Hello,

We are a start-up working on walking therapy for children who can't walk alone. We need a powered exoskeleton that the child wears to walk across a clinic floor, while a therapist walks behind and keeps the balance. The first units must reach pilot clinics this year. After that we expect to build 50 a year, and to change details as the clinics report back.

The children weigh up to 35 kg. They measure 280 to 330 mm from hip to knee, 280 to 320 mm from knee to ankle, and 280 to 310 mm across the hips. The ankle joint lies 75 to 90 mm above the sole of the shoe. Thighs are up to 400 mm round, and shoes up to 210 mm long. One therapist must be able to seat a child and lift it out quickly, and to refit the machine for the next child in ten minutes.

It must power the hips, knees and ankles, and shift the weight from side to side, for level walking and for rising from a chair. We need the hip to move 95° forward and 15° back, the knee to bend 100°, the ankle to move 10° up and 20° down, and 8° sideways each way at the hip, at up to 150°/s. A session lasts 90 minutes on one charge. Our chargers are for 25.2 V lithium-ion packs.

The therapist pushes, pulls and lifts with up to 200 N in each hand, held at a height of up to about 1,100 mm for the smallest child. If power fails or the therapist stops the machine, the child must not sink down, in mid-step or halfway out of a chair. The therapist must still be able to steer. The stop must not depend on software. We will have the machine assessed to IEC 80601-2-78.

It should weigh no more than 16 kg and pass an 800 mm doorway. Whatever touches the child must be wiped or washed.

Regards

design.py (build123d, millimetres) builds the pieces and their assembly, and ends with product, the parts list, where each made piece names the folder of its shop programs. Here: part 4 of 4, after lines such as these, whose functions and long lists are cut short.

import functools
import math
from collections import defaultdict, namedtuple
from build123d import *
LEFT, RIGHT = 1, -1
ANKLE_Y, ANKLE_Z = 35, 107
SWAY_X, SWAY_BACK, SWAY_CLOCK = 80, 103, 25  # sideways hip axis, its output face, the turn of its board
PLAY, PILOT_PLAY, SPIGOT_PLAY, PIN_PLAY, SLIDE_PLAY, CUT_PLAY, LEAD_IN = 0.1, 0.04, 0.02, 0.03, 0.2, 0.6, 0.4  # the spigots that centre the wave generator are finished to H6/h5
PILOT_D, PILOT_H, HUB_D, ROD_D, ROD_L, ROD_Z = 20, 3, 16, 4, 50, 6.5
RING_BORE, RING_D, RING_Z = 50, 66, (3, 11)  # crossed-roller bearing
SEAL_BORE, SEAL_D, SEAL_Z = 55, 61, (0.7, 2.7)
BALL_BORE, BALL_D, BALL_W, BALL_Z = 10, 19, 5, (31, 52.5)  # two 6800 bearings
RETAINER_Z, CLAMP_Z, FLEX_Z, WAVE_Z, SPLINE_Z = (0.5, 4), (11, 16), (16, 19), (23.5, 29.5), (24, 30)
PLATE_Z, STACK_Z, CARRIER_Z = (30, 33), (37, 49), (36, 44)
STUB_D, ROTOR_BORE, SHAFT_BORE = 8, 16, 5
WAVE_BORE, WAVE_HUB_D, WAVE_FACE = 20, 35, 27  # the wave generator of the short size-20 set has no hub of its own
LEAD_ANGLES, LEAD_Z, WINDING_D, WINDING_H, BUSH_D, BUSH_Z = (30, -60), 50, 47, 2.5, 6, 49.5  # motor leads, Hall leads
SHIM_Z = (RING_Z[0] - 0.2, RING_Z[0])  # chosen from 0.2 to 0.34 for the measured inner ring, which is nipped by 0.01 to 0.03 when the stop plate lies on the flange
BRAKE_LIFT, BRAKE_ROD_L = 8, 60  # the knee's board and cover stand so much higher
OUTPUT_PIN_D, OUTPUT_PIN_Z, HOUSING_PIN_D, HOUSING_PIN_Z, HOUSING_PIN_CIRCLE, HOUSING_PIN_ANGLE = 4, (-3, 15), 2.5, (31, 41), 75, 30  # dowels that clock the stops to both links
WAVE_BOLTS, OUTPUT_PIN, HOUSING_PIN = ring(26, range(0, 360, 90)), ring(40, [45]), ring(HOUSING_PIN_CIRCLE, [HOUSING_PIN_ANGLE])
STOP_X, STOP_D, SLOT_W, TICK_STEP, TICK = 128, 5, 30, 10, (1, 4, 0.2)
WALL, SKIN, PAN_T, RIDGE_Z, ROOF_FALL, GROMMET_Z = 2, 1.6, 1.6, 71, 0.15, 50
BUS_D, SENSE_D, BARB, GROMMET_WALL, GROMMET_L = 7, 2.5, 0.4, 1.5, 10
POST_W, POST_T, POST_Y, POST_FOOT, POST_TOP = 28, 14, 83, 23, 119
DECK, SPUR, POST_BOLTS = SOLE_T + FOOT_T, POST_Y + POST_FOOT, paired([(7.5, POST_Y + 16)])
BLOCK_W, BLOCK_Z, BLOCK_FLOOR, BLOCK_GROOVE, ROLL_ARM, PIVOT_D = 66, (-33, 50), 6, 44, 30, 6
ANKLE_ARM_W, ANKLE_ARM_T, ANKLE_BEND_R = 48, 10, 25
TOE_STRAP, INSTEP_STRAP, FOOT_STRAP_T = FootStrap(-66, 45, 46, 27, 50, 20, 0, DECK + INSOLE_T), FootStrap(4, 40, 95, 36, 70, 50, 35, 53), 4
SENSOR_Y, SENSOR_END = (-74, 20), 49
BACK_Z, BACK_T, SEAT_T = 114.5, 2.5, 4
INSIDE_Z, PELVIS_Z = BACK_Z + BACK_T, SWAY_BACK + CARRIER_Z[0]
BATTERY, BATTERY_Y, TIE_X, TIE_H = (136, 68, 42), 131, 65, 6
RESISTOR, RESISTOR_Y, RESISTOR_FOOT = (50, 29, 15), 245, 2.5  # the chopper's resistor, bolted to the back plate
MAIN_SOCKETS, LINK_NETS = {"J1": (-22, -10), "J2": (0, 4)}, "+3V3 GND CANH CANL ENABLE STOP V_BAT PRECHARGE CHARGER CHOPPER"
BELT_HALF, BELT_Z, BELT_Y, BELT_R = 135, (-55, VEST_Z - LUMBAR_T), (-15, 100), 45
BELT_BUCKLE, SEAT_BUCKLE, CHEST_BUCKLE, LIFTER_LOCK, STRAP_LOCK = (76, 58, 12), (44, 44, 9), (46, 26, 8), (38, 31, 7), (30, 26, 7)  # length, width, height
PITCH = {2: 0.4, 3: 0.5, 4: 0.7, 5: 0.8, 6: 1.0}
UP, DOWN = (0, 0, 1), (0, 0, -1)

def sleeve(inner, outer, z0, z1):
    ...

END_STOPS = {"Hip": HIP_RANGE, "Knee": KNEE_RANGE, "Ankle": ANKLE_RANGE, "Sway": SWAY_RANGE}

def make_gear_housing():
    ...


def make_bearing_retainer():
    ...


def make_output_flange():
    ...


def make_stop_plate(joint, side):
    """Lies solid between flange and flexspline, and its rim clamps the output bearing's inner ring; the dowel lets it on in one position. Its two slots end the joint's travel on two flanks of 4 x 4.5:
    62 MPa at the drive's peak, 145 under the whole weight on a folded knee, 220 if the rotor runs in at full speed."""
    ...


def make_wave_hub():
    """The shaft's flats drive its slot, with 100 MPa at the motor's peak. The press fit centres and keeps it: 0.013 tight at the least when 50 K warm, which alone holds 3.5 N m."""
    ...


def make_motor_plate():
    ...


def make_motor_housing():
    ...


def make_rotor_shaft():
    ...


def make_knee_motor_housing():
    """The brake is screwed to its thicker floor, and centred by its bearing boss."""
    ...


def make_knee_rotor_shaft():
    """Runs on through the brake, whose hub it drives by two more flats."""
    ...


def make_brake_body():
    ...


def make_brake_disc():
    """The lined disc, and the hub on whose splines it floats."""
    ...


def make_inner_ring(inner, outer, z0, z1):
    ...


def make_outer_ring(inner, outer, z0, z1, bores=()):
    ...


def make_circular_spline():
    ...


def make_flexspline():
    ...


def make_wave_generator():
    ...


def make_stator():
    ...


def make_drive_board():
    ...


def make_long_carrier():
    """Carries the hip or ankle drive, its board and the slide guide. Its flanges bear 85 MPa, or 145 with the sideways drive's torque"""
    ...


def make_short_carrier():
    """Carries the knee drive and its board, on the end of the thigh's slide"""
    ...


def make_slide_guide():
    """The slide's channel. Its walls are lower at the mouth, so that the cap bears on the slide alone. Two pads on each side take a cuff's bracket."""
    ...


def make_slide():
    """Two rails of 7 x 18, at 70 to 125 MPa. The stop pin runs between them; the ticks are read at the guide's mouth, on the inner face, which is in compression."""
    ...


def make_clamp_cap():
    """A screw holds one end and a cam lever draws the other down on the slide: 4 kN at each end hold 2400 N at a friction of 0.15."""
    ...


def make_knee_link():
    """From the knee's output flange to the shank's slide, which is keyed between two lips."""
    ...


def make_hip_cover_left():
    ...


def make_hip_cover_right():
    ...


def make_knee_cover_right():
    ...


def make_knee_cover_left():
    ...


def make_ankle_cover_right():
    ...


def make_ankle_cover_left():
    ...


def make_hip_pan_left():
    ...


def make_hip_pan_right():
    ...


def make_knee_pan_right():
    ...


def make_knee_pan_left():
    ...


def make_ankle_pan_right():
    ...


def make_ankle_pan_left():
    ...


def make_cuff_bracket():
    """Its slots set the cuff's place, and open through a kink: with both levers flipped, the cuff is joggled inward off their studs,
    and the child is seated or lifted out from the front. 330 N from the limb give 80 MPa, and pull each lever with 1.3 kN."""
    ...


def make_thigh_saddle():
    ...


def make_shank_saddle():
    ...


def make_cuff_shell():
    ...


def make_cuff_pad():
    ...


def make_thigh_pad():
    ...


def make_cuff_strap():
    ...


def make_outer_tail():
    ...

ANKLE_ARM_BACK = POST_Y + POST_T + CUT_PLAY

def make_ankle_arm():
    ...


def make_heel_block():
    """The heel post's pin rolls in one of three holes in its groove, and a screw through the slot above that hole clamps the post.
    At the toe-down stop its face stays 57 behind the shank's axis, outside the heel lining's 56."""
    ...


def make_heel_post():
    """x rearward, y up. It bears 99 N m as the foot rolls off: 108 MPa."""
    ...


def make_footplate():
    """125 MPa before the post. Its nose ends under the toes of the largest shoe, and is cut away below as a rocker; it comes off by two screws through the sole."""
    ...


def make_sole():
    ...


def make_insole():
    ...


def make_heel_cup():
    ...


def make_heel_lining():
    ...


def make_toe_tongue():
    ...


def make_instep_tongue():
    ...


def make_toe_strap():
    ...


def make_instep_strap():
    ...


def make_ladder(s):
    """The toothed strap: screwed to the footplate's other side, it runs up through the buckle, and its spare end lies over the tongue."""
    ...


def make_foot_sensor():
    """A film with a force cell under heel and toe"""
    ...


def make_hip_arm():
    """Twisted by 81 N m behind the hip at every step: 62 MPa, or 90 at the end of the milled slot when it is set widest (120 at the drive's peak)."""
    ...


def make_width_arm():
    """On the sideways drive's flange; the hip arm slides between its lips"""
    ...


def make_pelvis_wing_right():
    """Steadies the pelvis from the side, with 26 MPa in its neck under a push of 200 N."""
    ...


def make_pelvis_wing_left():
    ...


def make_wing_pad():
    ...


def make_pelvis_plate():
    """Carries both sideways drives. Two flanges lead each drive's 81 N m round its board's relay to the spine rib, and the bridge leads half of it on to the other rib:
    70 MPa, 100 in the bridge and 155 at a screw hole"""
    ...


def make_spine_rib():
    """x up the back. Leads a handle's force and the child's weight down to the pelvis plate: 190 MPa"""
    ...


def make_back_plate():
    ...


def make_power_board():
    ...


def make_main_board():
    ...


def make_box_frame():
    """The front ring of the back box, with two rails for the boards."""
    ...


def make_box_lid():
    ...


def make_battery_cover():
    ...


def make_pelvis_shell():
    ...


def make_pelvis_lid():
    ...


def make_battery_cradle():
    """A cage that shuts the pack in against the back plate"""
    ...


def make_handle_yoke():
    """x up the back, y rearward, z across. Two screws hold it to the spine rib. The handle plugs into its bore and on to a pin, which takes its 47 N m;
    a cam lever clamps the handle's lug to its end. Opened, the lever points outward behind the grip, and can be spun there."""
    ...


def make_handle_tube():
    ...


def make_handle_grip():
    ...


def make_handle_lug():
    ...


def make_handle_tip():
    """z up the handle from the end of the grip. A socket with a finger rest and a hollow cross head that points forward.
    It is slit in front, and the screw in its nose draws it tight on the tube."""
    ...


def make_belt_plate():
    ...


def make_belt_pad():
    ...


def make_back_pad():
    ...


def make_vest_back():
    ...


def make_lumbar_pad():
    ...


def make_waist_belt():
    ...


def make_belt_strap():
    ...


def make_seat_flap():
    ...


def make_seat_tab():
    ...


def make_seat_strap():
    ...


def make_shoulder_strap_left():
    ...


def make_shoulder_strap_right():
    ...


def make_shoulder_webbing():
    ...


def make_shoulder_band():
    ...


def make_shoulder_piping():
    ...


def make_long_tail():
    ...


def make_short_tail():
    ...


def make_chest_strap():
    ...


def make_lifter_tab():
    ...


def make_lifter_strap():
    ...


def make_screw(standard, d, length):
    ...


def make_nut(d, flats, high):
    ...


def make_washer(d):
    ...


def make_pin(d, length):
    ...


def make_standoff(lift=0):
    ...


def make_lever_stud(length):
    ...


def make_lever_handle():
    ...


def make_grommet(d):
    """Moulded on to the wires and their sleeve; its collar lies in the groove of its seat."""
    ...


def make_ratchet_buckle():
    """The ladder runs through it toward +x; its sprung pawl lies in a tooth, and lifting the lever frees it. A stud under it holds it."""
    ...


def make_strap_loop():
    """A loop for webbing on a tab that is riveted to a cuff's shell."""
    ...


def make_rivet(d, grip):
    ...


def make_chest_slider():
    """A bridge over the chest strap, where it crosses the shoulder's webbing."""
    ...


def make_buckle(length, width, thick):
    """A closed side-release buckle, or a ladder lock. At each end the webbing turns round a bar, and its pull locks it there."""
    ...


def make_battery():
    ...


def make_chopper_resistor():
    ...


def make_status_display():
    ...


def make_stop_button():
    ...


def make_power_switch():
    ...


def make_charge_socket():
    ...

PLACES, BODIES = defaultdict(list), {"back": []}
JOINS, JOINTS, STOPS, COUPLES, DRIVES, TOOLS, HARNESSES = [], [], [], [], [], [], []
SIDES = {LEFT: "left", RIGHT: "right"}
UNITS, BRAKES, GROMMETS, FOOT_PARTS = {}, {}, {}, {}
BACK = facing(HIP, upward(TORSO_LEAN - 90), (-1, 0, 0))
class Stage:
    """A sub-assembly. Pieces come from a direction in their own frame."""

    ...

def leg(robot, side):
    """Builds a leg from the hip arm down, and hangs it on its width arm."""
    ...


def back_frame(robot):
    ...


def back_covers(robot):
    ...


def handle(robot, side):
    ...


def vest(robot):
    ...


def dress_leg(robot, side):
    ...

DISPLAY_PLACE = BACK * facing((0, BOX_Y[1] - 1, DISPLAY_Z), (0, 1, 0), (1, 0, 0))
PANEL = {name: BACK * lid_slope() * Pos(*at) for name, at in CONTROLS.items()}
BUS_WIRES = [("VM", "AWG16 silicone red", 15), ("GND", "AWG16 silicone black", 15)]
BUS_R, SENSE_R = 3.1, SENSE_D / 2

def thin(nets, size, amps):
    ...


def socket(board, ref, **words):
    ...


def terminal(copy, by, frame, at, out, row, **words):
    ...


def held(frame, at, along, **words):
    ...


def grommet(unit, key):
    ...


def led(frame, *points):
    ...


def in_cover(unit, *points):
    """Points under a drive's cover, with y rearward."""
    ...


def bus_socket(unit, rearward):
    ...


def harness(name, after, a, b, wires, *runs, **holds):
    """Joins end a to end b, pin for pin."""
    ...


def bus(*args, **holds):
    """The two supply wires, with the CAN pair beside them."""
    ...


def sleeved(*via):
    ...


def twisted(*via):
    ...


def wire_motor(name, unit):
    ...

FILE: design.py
def wire_leg(side):
    s = SIDES[side]
    sway, hip, knee, ankle = (f"{s} {joint}" for joint in ("hip sway", "hip", "knee", "ankle"))
    hung, deck = f"@{hip} drive", CARRIER_Z[1] + BUS_R
    on_back = lambda *points: led(BACK, *[(-side * x, y, z) for x, y, z in points])
    taped = lambda unit, x, y: held(UNITS[unit].frame, (x, UNITS[unit].rear * y, deck), (-UNITS[unit].rear * y, x, 0), by="tape", on=UNITS[unit].plate)

    bus(f"{s} feed", "Battery cradle-1", socket("Power board-1", "J2" if side == LEFT else "J3", keyed="either outlet serves either leg"), bus_socket(sway, 1),
            [(f"VM_{s[0].upper()}>VM", *BUS_WIRES[0][1:]), *BUS_WIRES[1:]],
            twisted("a", 112, *on_back((28, 252, 159), (28, 228, 161), (32, 185, 163)), "rim", 44, "cradle", 80, *on_back((72, 112, 167), (92, 96, 160), (94, 83, 158)), "b"),
            rim=held(BACK, (-side * 40, BATTERY_Y + BATTERY[1] / 2 - 3, INSIDE_Z + BATTERY[2] + WALL + BUS_R), (side, 2, 0), by="tape", on="Battery cradle-1"),
            cradle=held(BACK, (-side * TIE_X, BATTERY_Y, INSIDE_Z + BATTERY[2] + TIE_H + BUS_D / 2), (0, 1, 0), tie="Battery cradle-1"))
    bus(f"{hip} bus", hung, bus_socket(sway, -1), bus_socket(hip, -1), BUS_WIRES,
            twisted("a", 100, *on_back((12, 38, 157), (14, 14, 153), (32, -10, 151)), "plate", 75, *on_back((66, -33, 152), (84, -34, 153), (102, -29, 153)), "outlet"),
            sleeved("outlet", 300, *on_back((150, -62, 153), (205, -58, 150), (240, -5, 135), (238, 42, 98)), "inlet"),
            twisted("inlet", 100, *in_cover(hip, (-35, 35, 48), (-37, 5, 49), (-32, -20, 49)), "deck", 105, *in_cover(hip, (5, -41, 47), (42, -46, 48), (62, -42, 53)), "b"),
            plate=held(BACK, (-side * 48, -24, SWAY_BACK + deck), (-side * 4, -3, 0), by="tape", on=UNITS[sway].plate), deck=taped(hip, -18, -31),
            outlet=grommet(sway, "out"), inlet=grommet(hip, "in"))
    bus(f"{knee} bus", hung, bus_socket(hip, 1), bus_socket(knee, 1), BUS_WIRES,
            twisted("a", 24, "outlet"), sleeved("outlet", 270, *in_cover(hip, (72, 96, 22), (135, 128, -2), (198, 96, 22)), "inlet"), twisted("inlet", 22, "b"),
            outlet=grommet(hip, "out"), inlet=grommet(knee, "in"))
    bus(f"{ankle} bus", hung, bus_socket(knee, -1), bus_socket(ankle, 1), BUS_WIRES,
            twisted("a", 106, *in_cover(knee, (64, -39, 59), (42, -43, 50), (5, -41, 47)), "deck", 125, *in_cover(knee, (-32, -20, 49), (-36, 5, 49), (-22, 29, 49), (2, 40, 47)), "outlet"),
            sleeved("outlet", 395, *in_cover(knee, (0, 122, 82), (-82, 180, 107), (-182, 124, 74)), "inlet"), twisted("inlet", 28, "b"),
            deck=taped(knee, -18, -31), outlet=grommet(knee, "out"), inlet=grommet(ankle, "in"))

    floor, post, sensor, arm = FOOT_PARTS[side]
    on_foot = lambda *points: led(floor, *[(side * x, y, z) for x, y, z in points])
    harness(f"{s} foot lead", hung, terminal(sensor, "lead", floor, (0, SENSOR_END, DECK + 2), (0, 1, 0), (1, 0, 0)),
            socket(UNITS[ankle].board, "J5", fitted_in_place=True), thin("+3V3 HEEL TOE", "AWG28 silicone", 0.01),
            sleeved("a", 75, *on_foot((0, 72, 16), (9, 79, 22), (17, 85, 35)), "post", 82, *on_foot((17, 101, 65), (17, 112, 80), (20, 113, 103)), "arm",
                    124, *on_foot((70, 113, 108), (100, 96, 116)), "inlet"),
            ["inlet", 85, *in_cover(ankle, (8, 38, 55), (-16, 26, 60), (-24, 8, 62)), "b"],
            post=held(floor, (side * (POST_W / 2 + SENSE_R), POST_Y + POST_T / 2, 50), UP, tie=post),
            arm=held(floor, (side * (BLOCK_W / 2 + 2.5), ANKLE_ARM_BACK + ANKLE_ARM_T + SENSE_R, ANKLE_Z), (1, 0, 0), tie=arm), inlet=grommet(ankle, "foot"))


def wire_back():
    power, main, after, across = "Power board-1", "Main board-1", "Battery cradle-1", (1, 0, 0)
    harness("battery lead", after, terminal("Battery-1", "lead", BACK, (0, BATTERY_Y + BATTERY[1] / 2, INSIDE_Z + BATTERY[2] / 2), (0, 1, 0), across), socket(power, "J1"),
            [("GND", "AWG12 silicone black", 30), ("BAT", "AWG12 silicone red", 30)], ["a", 130, *led(BACK, (0, 200, 144), (0, 228, 159), (0, 250, 176)), "b"])
    harness("board link", after, socket(power, "J7"), socket(main, "J1"), thin(LINK_NETS, "AWG26 silicone", 0.5),
            twisted("a", 70, *led(BACK, (-37, 324, 152), (-30, 337, 162), (-22, 350, 152)), "b"))
    harness("display lead", after, socket(main, "J2"), terminal("Status display-1", "JST GH 4", DISPLAY_PLACE, (0, 0, -6), DOWN, across),
            thin("+3V3 GND SDA SCL", "AWG28 silicone", 0.03), ["a", 50, *led(BACK, (0, 372, 145), (0, 388, 138)), "b"])
    harness("stop lead", after, socket(power, "J5"), terminal("Stop button-1", "solder", PANEL["stop"], (0, 0, -28), DOWN, across, pitch=3.5),
            thin("ON COIL STOP GND", "AWG24 silicone", 0.05), ["a", 120, *led(BACK, (42, 330, 158), (36, 355, 155), (12, 345, 146)), "b"])
    harness("switch lead", after, socket(power, "J4"), terminal("Power switch-1", "spade 4.8", PANEL["switch"], (0, 0, -11), DOWN, across, pitch=7),
            thin("KEY ON", "AWG22 silicone", 0.3), ["a", 125, *led(BACK, (56, 280, 158), (84, 272, 152), (84, 294, 158)), "b"])
    harness("resistor lead", after, terminal("Chopper resistor-1", "lead", BACK, (RESISTOR[0] / 2, RESISTOR_Y, INSIDE_Z + RESISTOR[2] / 2), across, (0, 1, 0)),
            socket(power, "J8", keyed="the charge lead doesn't reach this socket"), thin("DUMP DUMP_FEED", "AWG18 silicone", 5), ["a", 62, *led(BACK, (45, 238, 127), (64, 237, 131)), "b"])
    harness("charge lead", after, socket(power, "J6"), terminal("Charge socket-1", "solder", PANEL["charge"], (0, 0, -13), DOWN, across, pitch=3.5),
            thin("CHARGE GND", "AWG22 silicone", 2), ["a", 125, *led(BACK, (-56, 282, 164), (-84, 274, 158), (-84, 296, 166)), "b"])


def wire_up():
    for name, unit in UNITS.items():
        wire_motor(name, unit)
    for side in SIDES:
        wire_leg(side)
    wire_back()


def lay_out():
    robot = Stage("robot", "back")
    back_frame(robot)
    for side in SIDES:
        leg(robot, side)
    for side in SIDES:
        dress_leg(robot, side)
    back_covers(robot)
    for side in SIDES:
        handle(robot, side)
    vest(robot)
    wire_up()
    return robot.steps


def copies(piece, shape):
    return [place * shape for place in PLACES[piece]]


def made(material, finish, *names):
    return {name: {"folder": name.lower().replace(" ", "_"), "material": material, "finish": finish} for name in names}


def bought(what, material, finish, grams, **words):
    return {"bought": what, "material": material, "finish": finish, "grams": grams, **words}


def thread(d, z0, z1, male=True, pitch=None, at=(0, 0)):
    return {"male": male, "d": d, "pitch": pitch or PITCH[d], "from": [*at, z0], "to": [*at, z1]}


if __name__ == "__main__":
    order = lay_out()
    assembly = Compound(children=[
        *copies("Back plate", make_back_plate()),  # Back plate
        *copies("Belt spacer", make_nut(6, 10, BACK_Z - BELT_Z[1])),  # Belt spacer
        *copies("Spine rib", make_spine_rib()),  # Spine rib
        *copies("Pelvis plate", make_pelvis_plate()),  # Pelvis plate
        *copies("Output flange", make_output_flange()),  # Output flange
        *copies("Bearing shim", sleeve(RING_BORE + PLAY, SEAL_BORE - 1, *SHIM_Z)),  # Bearing shim
        *copies("Output bearing outer ring", make_outer_ring(58, RING_D, *RING_Z)),  # Output bearing outer ring
        *copies("Output bearing inner ring", make_inner_ring(RING_BORE, 57.9, *RING_Z)),  # Output bearing inner ring
        *copies("Sway stop plate left", make_stop_plate("Sway", LEFT)),  # Sway stop plate left
        *copies("Sway stop plate right", make_stop_plate("Sway", RIGHT)),  # Sway stop plate right
        *copies("Flexspline", make_flexspline()),  # Flexspline
        *copies("Sensor rod", make_pin(ROD_D, ROD_L)),  # Sensor rod
        *copies("Gear housing", make_gear_housing()),  # Gear housing
        *copies("Bearing retainer", make_bearing_retainer()),  # Bearing retainer
        *copies("Output seal", sleeve(SEAL_BORE, SEAL_D, *SEAL_Z)),  # Output seal
        *copies("Circular spline", make_circular_spline()),  # Circular spline
        *copies("Rotor shaft", make_rotor_shaft()),  # Rotor shaft
        *copies("Motor rotor", sleeve(ROTOR_BORE, 29, *STACK_Z)),  # Motor rotor
        *copies("Rotor bearing inner ring", make_inner_ring(BALL_BORE, 12.9, 0, BALL_W)),  # Rotor bearing inner ring
        *copies("Rotor bearing outer ring", make_outer_ring(13, BALL_D, 0, BALL_W)),  # Rotor bearing outer ring
        *copies("Motor plate", make_motor_plate()),  # Motor plate
        *copies("Wave generator", make_wave_generator()),  # Wave generator
        *copies("Wave hub", make_wave_hub()),  # Wave hub
        *copies("Output pin", make_pin(OUTPUT_PIN_D, 18)),  # Output pin
        *copies("Housing pin", make_pin(HOUSING_PIN_D, 10)),  # Housing pin
        *copies("Motor housing", make_motor_housing()),  # Motor housing
        *copies("Motor stator", make_stator()),  # Motor stator
        *copies("Lead bush", sleeve(BUSH_D - 1, BUSH_D, 0, 2.1)),  # Lead bush
        *copies("Sensor magnet", sleeve(0, ROD_D, 0, 2)),  # Sensor magnet
        *copies("Board standoff", make_standoff()),  # Board standoff
        *copies("Drive board", make_drive_board()),  # Drive board
        *copies("Handle yoke", make_handle_yoke()),  # Handle yoke
        *copies("Pelvis shell", make_pelvis_shell()),  # Pelvis shell
        *copies("Insert M4", sleeve(4, 5, -6, 0)),  # Insert M4
        *copies("Bus grommet", make_grommet(BUS_D)),  # Bus grommet
        *copies("Box frame", make_box_frame()),  # Box frame
        *copies("Insert M3", sleeve(3, 4, -5, 0)),  # Insert M3
        *copies("Status display", make_status_display()),  # Status display
        *copies("Power board", make_power_board()),  # Power board
        *copies("Chopper resistor", make_chopper_resistor()),  # Chopper resistor
        *copies("Resistor nut", make_nut(3, 5.5, 2.4)),  # Resistor nut
        *copies("Main board", make_main_board()),  # Main board
        *copies("Battery", make_battery()),  # Battery
        *copies("Battery cradle", make_battery_cradle()),  # Battery cradle
        *copies("Hip stop plate left", make_stop_plate("Hip", LEFT)),  # Hip stop plate left
        *copies("Hip stop plate right", make_stop_plate("Hip", RIGHT)),  # Hip stop plate right
        *copies("Long carrier", make_long_carrier()),  # Long carrier
        *copies("Stop pin", make_pin(STOP_D, 16)),  # Stop pin
        *copies("Slide", make_slide()),  # Slide
        *copies("Slide guide", make_slide_guide()),  # Slide guide
        *copies("Clamp cap", make_clamp_cap()),  # Clamp cap
        *copies("Lever stud 25", make_lever_stud(25)),  # Lever stud 25
        *copies("Lever handle 25", make_lever_handle()),  # Lever handle 25
        *copies("Knee stop plate left", make_stop_plate("Knee", LEFT)),  # Knee stop plate left
        *copies("Knee stop plate right", make_stop_plate("Knee", RIGHT)),  # Knee stop plate right
        *copies("Knee sensor rod", make_pin(ROD_D, BRAKE_ROD_L)),  # Knee sensor rod
        *copies("Knee rotor shaft", make_knee_rotor_shaft()),  # Knee rotor shaft
        *copies("Knee motor housing", make_knee_motor_housing()),  # Knee motor housing
        *copies("Brake body", make_brake_body()),  # Brake body
        *copies("Brake disc", make_brake_disc()),  # Brake disc
        *copies("Knee standoff", make_standoff(BRAKE_LIFT)),  # Knee standoff
        *copies("Short carrier", make_short_carrier()),  # Short carrier
        *copies("Hip pan left", make_hip_pan_left()),  # Hip pan left
        *copies("Knee pan left", make_knee_pan_left()),  # Knee pan left
        *copies("Ankle stop plate left", make_stop_plate("Ankle", LEFT)),  # Ankle stop plate left
        *copies("Ankle stop plate right", make_stop_plate("Ankle", RIGHT)),  # Ankle stop plate right
        *copies("Ankle pan left", make_ankle_pan_left()),  # Ankle pan left
        *copies("Sensor grommet", make_grommet(SENSE_D)),  # Sensor grommet
        *copies("Knee link", make_knee_link()),  # Knee link
        *copies("Ankle arm", make_ankle_arm()),  # Ankle arm
        *copies("Footplate", make_footplate()),  # Footplate
        *copies("Sole", make_sole()),  # Sole
        *copies("Heel cup", make_heel_cup()),  # Heel cup
        *copies("Heel lining", make_heel_lining()),  # Heel lining
        *copies("Foot sensor", make_foot_sensor()),  # Foot sensor
        *copies("Insole", make_insole()),  # Insole
        *copies("Heel block", make_heel_block()),  # Heel block
        *copies("Heel post", make_heel_post()),  # Heel post
        *copies("Roll pin", make_pin(PIVOT_D, 12)),  # Roll pin
        *copies("Washer M6", make_washer(6)),  # Washer M6
        *copies("Toe strap", make_toe_strap()),  # Toe strap
        *copies("Washer M4", make_washer(4)),  # Washer M4
        *copies("Ratchet buckle", make_ratchet_buckle()),  # Ratchet buckle
        *copies("Instep strap", make_instep_strap()),  # Instep strap
        *copies("Toe tongue", make_toe_tongue()),  # Toe tongue
        *copies("Instep tongue", make_instep_tongue()),  # Instep tongue
        *copies("Toe ladder", make_ladder(TOE_STRAP)),  # Toe ladder
        *copies("Instep ladder", make_ladder(INSTEP_STRAP)),  # Instep ladder
        *copies("Buckle nut", make_nut(4, 7, 2.2)),  # Buckle nut
        *copies("Hip arm", make_hip_arm()),  # Hip arm
        *copies("Pelvis wing left", make_pelvis_wing_left()),  # Pelvis wing left
        *copies("Wing pad", make_wing_pad()),  # Wing pad
        *copies("Width arm", make_width_arm()),  # Width arm
        *copies("Hip pan right", make_hip_pan_right()),  # Hip pan right
        *copies("Knee pan right", make_knee_pan_right()),  # Knee pan right
        *copies("Ankle pan right", make_ankle_pan_right()),  # Ankle pan right
        *copies("Pelvis wing right", make_pelvis_wing_right()),  # Pelvis wing right
        *copies("Hip cover left", make_hip_cover_left()),  # Hip cover left
        *copies("Knee cover left", make_knee_cover_left()),  # Knee cover left
        *copies("Ankle cover left", make_ankle_cover_left()),  # Ankle cover left
        *copies("Cuff bracket", make_cuff_bracket()),  # Cuff bracket
        *copies("Thigh saddle", make_thigh_saddle()),  # Thigh saddle
        *copies("Shank saddle", make_shank_saddle()),  # Shank saddle
        *copies("Cuff shell", make_cuff_shell()),  # Cuff shell
        *copies("Cuff pad", make_cuff_pad()),  # Cuff pad
        *copies("Thigh pad", make_thigh_pad()),  # Thigh pad
        *copies("Cuff strap", make_cuff_strap()),  # Cuff strap
        *copies("Strap loop", make_strap_loop()),  # Strap loop
        *copies("Rivet", make_rivet(4, 5)),  # Rivet
        *copies("Lever stud 16", make_lever_stud(16)),  # Lever stud 16
        *copies("Lever handle 16", make_lever_handle()),  # Lever handle 16
        *copies("Long tail", make_long_tail()),  # Long tail
        *copies("Hip cover right", make_hip_cover_right()),  # Hip cover right
        *copies("Knee cover right", make_knee_cover_right()),  # Knee cover right
        *copies("Ankle cover right", make_ankle_cover_right()),  # Ankle cover right
        *copies("Short tail", make_short_tail()),  # Short tail
        *copies("Outer tail", make_outer_tail()),  # Outer tail
        *copies("Pelvis lid", make_pelvis_lid()),  # Pelvis lid
        *copies("Battery cover", make_battery_cover()),  # Battery cover
        *copies("Box lid", make_box_lid()),  # Box lid
        *copies("Stop button", make_stop_button()),  # Stop button
        *copies("Stop button nut", make_nut(16, 19, 4)),  # Stop button nut
        *copies("Power switch", make_power_switch()),  # Power switch
        *copies("Charge socket", make_charge_socket()),  # Charge socket
        *copies("Charge socket nut", make_nut(8, 13, 4)),  # Charge socket nut
        *copies("Handle tube", make_handle_tube()),  # Handle tube
        *copies("Handle lug", make_handle_lug()),  # Handle lug
        *copies("Handle grip", make_handle_grip()),  # Handle grip
        *copies("Handle tip", make_handle_tip()),  # Handle tip
        *copies("Tip nut", make_nut(4, 7, 3.2)),  # Tip nut
        *copies("Back pad", make_back_pad()),  # Back pad
        *copies("Vest back", make_vest_back()),  # Vest back
        *copies("Lumbar pad", make_lumbar_pad()),  # Lumbar pad
        *copies("Waist belt", make_waist_belt()),  # Waist belt
        *copies("Seat flap", make_seat_flap()),  # Seat flap
        *copies("Seat strap", make_seat_strap()),  # Seat strap
        *copies("Seat tab", make_seat_tab()),  # Seat tab
        *copies("Seat buckle", make_buckle(*SEAT_BUCKLE)),  # Seat buckle
        *copies("Belt strap", make_belt_strap()),  # Belt strap
        *copies("Belt buckle", make_buckle(*BELT_BUCKLE)),  # Belt buckle
        *copies("Shoulder strap left", make_shoulder_strap_left()),  # Shoulder strap left
        *copies("Shoulder webbing", make_shoulder_webbing()),  # Shoulder webbing
        *copies("Chest strap", make_chest_strap()),  # Chest strap
        *copies("Shoulder strap right", make_shoulder_strap_right()),  # Shoulder strap right
        *copies("Shoulder band", make_shoulder_band()),  # Shoulder band
        *copies("Shoulder piping", make_shoulder_piping()),  # Shoulder piping
        *copies("Chest slider", make_chest_slider()),  # Chest slider
        *copies("Strap lock", make_buckle(*STRAP_LOCK)),  # Strap lock
        *copies("Chest buckle", make_buckle(*CHEST_BUCKLE)),  # Chest buckle
        *copies("Belt plate", make_belt_plate()),  # Belt plate
        *copies("Belt pad", make_belt_pad()),  # Belt pad
        *copies("Lifter strap", make_lifter_strap()),  # Lifter strap
        *copies("Lifter tab", make_lifter_tab()),  # Lifter tab
        *copies("Ladder lock", make_buckle(*LIFTER_LOCK)),  # Ladder lock
        *copies("Button screw M3x8", make_screw("ISO7380", 3, 8)),  # Button screw M3x8
        *copies("Button screw M3x16", make_screw("ISO7380", 3, 16)),  # Button screw M3x16
        *copies("Button screw M3x6", make_screw("ISO7380", 3, 6)),  # Button screw M3x6
        *copies("Button screw M4x10", make_screw("ISO7380", 4, 10)),  # Button screw M4x10
        *copies("Button screw M4x12", make_screw("ISO7380", 4, 12)),  # Button screw M4x12
        *copies("Button screw M4x16", make_screw("ISO7380", 4, 16)),  # Button screw M4x16
        *copies("Button screw M4x30", make_screw("ISO7380", 4, 30)),  # Button screw M4x30
        *copies("Button screw M4x40", make_screw("ISO7380", 4, 40)),  # Button screw M4x40
        *copies("Button screw M4x20", make_screw("ISO7380", 4, 20)),  # Button screw M4x20
        *copies("Button screw M5x12", make_screw("ISO7380", 5, 12)),  # Button screw M5x12
        *copies("Button screw M5x16", make_screw("ISO7380", 5, 16)),  # Button screw M5x16
        *copies("Button screw M5x20", make_screw("ISO7380", 5, 20)),  # Button screw M5x20
        *copies("Button screw M5x25", make_screw("ISO7380", 5, 25)),  # Button screw M5x25
        *copies("Button screw M5x30", make_screw("ISO7380", 5, 30)),  # Button screw M5x30
        *copies("Button screw M5x35", make_screw("ISO7380", 5, 35)),  # Button screw M5x35
        *copies("Button screw M6x12", make_screw("ISO7380", 6, 12)),  # Button screw M6x12
        *copies("Button screw M6x16", make_screw("ISO7380", 6, 16)),  # Button screw M6x16
        *copies("Button screw M6x20", make_screw("ISO7380", 6, 20)),  # Button screw M6x20
        *copies("Button screw M6x25", make_screw("ISO7380", 6, 25)),  # Button screw M6x25
        *copies("Cap screw M2x10", make_screw("ISO4762", 2, 10)),  # Cap screw M2x10
        *copies("Cap screw M3x25", make_screw("ISO4762", 3, 25)),  # Cap screw M3x25
        *copies("Cap screw M4x16", make_screw("ISO4762", 4, 16)),  # Cap screw M4x16
        *copies("Cap screw M5x16", make_screw("ISO4762", 5, 16)),  # Cap screw M5x16
        *copies("Countersunk screw M3x6", make_screw("ISO10642", 3, 6)),  # Countersunk screw M3x6
        *copies("Countersunk screw M3x8", make_screw("ISO10642", 3, 8)),  # Countersunk screw M3x8
        *copies("Countersunk screw M4x10", make_screw("ISO10642", 4, 10)),  # Countersunk screw M4x10
    ])

    ANODISED, PAINTED, CLOTH = "#1c1c1e anodised aluminium", "#26272a paint", "#111113 fabric"
    GEAR_SET = "strain wave reducer component set, short size 20, 160:1"
    MOTOR = "frameless brushless motor 50 x 17, 24 V 150 W, 0.3 N m rated, 0.9 peak, 0.25 ohm, with Hall sensors and thermistor"
    BRAKE = "thin spring-applied holding brake 53 x 8.5, 0.6 N m, 24 V 4 W"
    ROLLER = "crossed roller bearing RA5008UU, sealed, 50 x 66 x 8"
    SCREWS = {"Cap": "ISO4762", "Button": "ISO7380", "Countersunk": "ISO10642"}
    product = {
        "name": "Powered gait trainer for children",
        "yearly": 50,
        "pieces": {
            **made("aluminium 7075-T6", ANODISED, "Gear housing", "Bearing retainer", "Output flange", *[f"{joint} stop plate {s}" for joint in END_STOPS for s in SIDES.values()],
                   "Wave hub", "Motor plate", "Motor housing", "Knee motor housing", "Thigh saddle", "Shank saddle", "Footplate", "Heel post",
                   "Long carrier", "Short carrier", "Slide guide", "Slide", "Clamp cap", "Knee link", "Width arm", "Heel block", "Spine rib", "Cuff bracket", "Pelvis plate", "Back plate"),
            **made("aluminium 6061-T6", ANODISED, "Belt plate", "Handle yoke", "Handle lug", "Handle tube"),
            **made("aluminium 6061-T6", ANODISED, "Hip arm", "Ankle arm"),  # the grade as finished: the plate is bought and bent in T4, then aged
            **made("alloy steel 42CrMo4", "steel", "Rotor shaft", "Knee rotor shaft"),  # quenched and tempered bar; it runs in grease
            **made("PA12", PAINTED, *[f"{joint} {piece} {s}" for joint in ("Hip", "Knee", "Ankle") for piece in ("cover", "pan") for s in SIDES.values()],
                   "Box frame", "Box lid", "Battery cradle", "Battery cover", "Pelvis shell", "Pelvis lid", "Pelvis wing left", "Pelvis wing right", "Handle tip", "Heel cup"),
            **made("PP", "black plastic", "Cuff shell", "Toe tongue", "Instep tongue"),
            **made("rubber", "black rubber", "Sole"),
            **made("foam", "black foam", "Back pad", "Lumbar pad", "Belt pad", "Insole", "Cuff pad", "Thigh pad", "Wing pad"),
            **made("fabric", CLOTH, "Cuff strap", "Long tail", "Short tail", "Outer tail", "Toe strap", "Instep strap", "Vest back",
                   "Waist belt", "Seat flap", "Seat strap", "Shoulder strap left", "Shoulder strap right", "Shoulder webbing", "Chest strap", "Lifter strap",
                   "Belt strap", "Seat tab", "Lifter tab", "Shoulder band", "Shoulder piping", "Heel lining"),
            **made("FR4", "green", "Drive board", "Power board", "Main board"),
            "Output bearing inner ring": bought(ROLLER, "bearing steel", "steel", 35),
            "Output bearing outer ring": bought(ROLLER, "bearing steel", "steel", 45),
            "Circular spline": bought(GEAR_SET, "steel", "steel", 70),
            "Flexspline": bought(GEAR_SET, "steel", "steel", 20),
            "Wave generator": bought(GEAR_SET, "steel", "steel", 40, threads=[thread(3, WAVE_FACE, WAVE_Z[0], False, at=p) for p in WAVE_BOLTS]),
            "Motor stator": bought(MOTOR, "electrical steel and copper", "copper", 95),
            "Motor rotor": bought(MOTOR, "steel", "steel", 40),
            "Rotor bearing inner ring": {"bought": "BEARING 6800"},
            "Rotor bearing outer ring": {"bought": "BEARING 6800"},
            "Output seal": bought("shaft lip seal 55 x 61 x 2", "rubber NBR", "black rubber", 2),
            "Sensor rod": {"bought": "ISO2338 4x50"},  # austenitic, so not magnetic
            "Knee sensor rod": {"bought": "ISO2338 4x60"},
            "Sensor magnet": {"bought": "MAGNET 4x2"},  # magnetised across
            "Brake body": bought(BRAKE, "steel", "steel", 92),
            "Brake disc": bought(BRAKE, "steel", "steel", 7),
            "Bearing shim": bought("shim ring 50 x 54 x 0.2", "steel", "steel", 0.5),
            "Knee standoff": bought("hexagon spacer M3 x 25, male and female", "brass", "nickel", 3, threads=[thread(3, 0, -6), thread(3, 25, 18, False)]),
            "Chopper resistor": bought("aluminium-housed braking resistor 2.2 ohm 50 W, with leads and thermal fuse 102 C", "aluminium", "aluminium", 32),
            "Resistor nut": {"bought": "ISO4032 M3"},
            "Stop pin": {"bought": "ISO2338 5x16"},
            "Roll pin": {"bought": "ISO2338 6x12"},
            "Output pin": {"bought": "ISO2338 4x18"},
            "Housing pin": {"bought": "ISO2338 2.5x10"},

            "Board standoff": bought("hexagon spacer M3 x 17, male and female", "brass", "nickel", 2, threads=[thread(3, 0, -6), thread(3, 17, 10, False)]),
            **{f"Lever stud {n}": bought(f"cam lever 63 with stud M5 x {n}", "stainless steel", "stainless steel", 14, threads=[thread(5, 0, -n)]) for n in (16, 25)},
            **{f"Lever handle {n}": bought(f"cam lever 63 with stud M5 x {n}", "aluminium", PAINTED, 16) for n in (16, 25)},
            "Bus grommet": bought(f"moulded-on strain-relief grommet for cable {BUS_D}", "rubber", "black rubber", 1),
            "Sensor grommet": bought(f"moulded-on strain-relief grommet for cable {SENSE_D}", "rubber", "black rubber", 0.5),
            "Lead bush": bought("silicone cable bush 5 x 6", "rubber", "black rubber", 0.1),
            "Ratchet buckle": bought("ratchet buckle for ladder strap 17, with stud M4", "PA6", "black plastic", 9, threads=[thread(4, 0, -4.5)]),
            "Toe ladder": bought("toothed ladder strap 17 x 110", "TPU", "black plastic", 4),
            "Instep ladder": bought("toothed ladder strap 17 x 180", "TPU", "black plastic", 6),
            "Buckle nut": {"bought": "ISO4035 M4"},
            "Strap loop": bought("orthotic strap loop 38 on a tab", "PA6", "black plastic", 3),
            "Rivet": {"bought": "RIVET 4x5"},
            "Seat buckle": bought("side-release buckle 38", "acetal (POM)", "black plastic", 14),
            "Strap lock": bought("ladder lock buckle 20", "acetal (POM)", "black plastic", 3),
            "Chest slider": bought("sternum strap slider 20", "acetal (POM)", "black plastic", 1),
            "Belt buckle": bought("side-release buckle 50", "acetal (POM)", "black plastic", 30),
            "Chest buckle": bought("side-release buckle 20", "acetal (POM)", "black plastic", 7),
            "Ladder lock": bought("ladder lock buckle 25", "acetal (POM)", "black plastic", 5),
            "Foot sensor": bought("force sensor film, heel and toe cells, 3.3 V", "PET", "grey plastic", 2),
            "Handle grip": bought("foam grip sleeve 22 x 30", "foam", "black foam", 14),
            "Battery": bought("lithium-ion battery pack 7S2P 25.2 V 5.7 Ah 40 A with protection board and thermistor", "plastic", "#24457a plastic", 730),
            "Status display": bought("OLED status display module 56 x 22, I2C, 3.3 V 0.1 W", "glass", "#e6e6f0 plastic", 6),
            "Stop button": bought("emergency stop button 16 mm, latching, two NC contacts 30 V 2 A", "plastic", "red plastic", 23, threads=[thread(16, 0, -10, pitch=1)]),
            "Stop button nut": bought("panel nut M16 x 1", "PA6", "black plastic", 1, threads=[thread(16, 0, 4, False, 1)]),
            "Power switch": {"bought": "SWITCH rocker"},
            "Charge socket": {"bought": "JACK 5.5x2.1"},
            "Charge socket nut": {"bought": "ISO4035 M8x1"},
            "Belt spacer": bought("hexagon spacer M6 x 40, female", "steel", "zinc steel", 20, threads=[thread(6, 0, 12, False), thread(6, 40, 28, False)]),
            "Washer M4": bought("large washer 4.3 x 12 x 1", "stainless steel", "stainless steel", 0.8),
            "Washer M6": {"bought": "ISO7089 M6"},
            "Tip nut": {"bought": "ISO4032 M4"},
            "Insert M3": {"bought": "INSERT M3x5"},
            "Insert M4": {"bought": "INSERT M4x6"},
            # cap screws are class 12.9, the others 10.9; all but those of the settings and in inserts go in with threadlocker
            **{name: {"bought": f"{SCREWS[name.split()[0]]} {name.split()[-1]}", "finish": "zinc steel"} for name in PLACES if " screw " in name},
        },
        "bodies": BODIES, "joins": JOINS, "joints": JOINTS, "stops": STOPS, "couples": COUPLES, "drives": DRIVES, "order": order,
        "harnesses": HARNESSES,
        "balances": True,  # it walks, but the therapist keeps its balance by the handles (left alone it tips back at 9 degrees)
        "tools": TOOLS,  # the child's thigh, shank and foot, which a swinging leg carries
        "show": [
            {"move": {"left hip": 45, "left knee": 70, "left ankle": 8}, "seconds": 1},
            {"move": {"left hip": 24, "left knee": 4, "left ankle": -18}, "seconds": 0.7},
            {"move": {"left hip": 0, "left knee": 0, "left ankle": 0}, "seconds": 0.7},
            {"move": {"right hip": 45, "right knee": 70, "right ankle": 8}, "seconds": 1},
            {"move": {"right hip": 24, "right knee": 4, "right ankle": -18}, "seconds": 0.7},
            {"move": {"right hip": 0, "right knee": 0, "right ankle": 0}, "seconds": 0.7},
            {"move": {"left hip sway": 7}, "seconds": 0.5},
            {"move": {"left hip sway": 0, "right hip sway": 7}, "seconds": 0.5},
            {"move": {"right hip sway": 0}, "seconds": 0.4},
        ],
        "carries": [{"on": ["Belt spacer-1", "Belt spacer-2"], "newtons": 350}],  # a child of 35 kg, hanging in belt and seat
        "spec": {"grams": 16000, "size": [None, None, 1100], "volts": 25.2},
    }
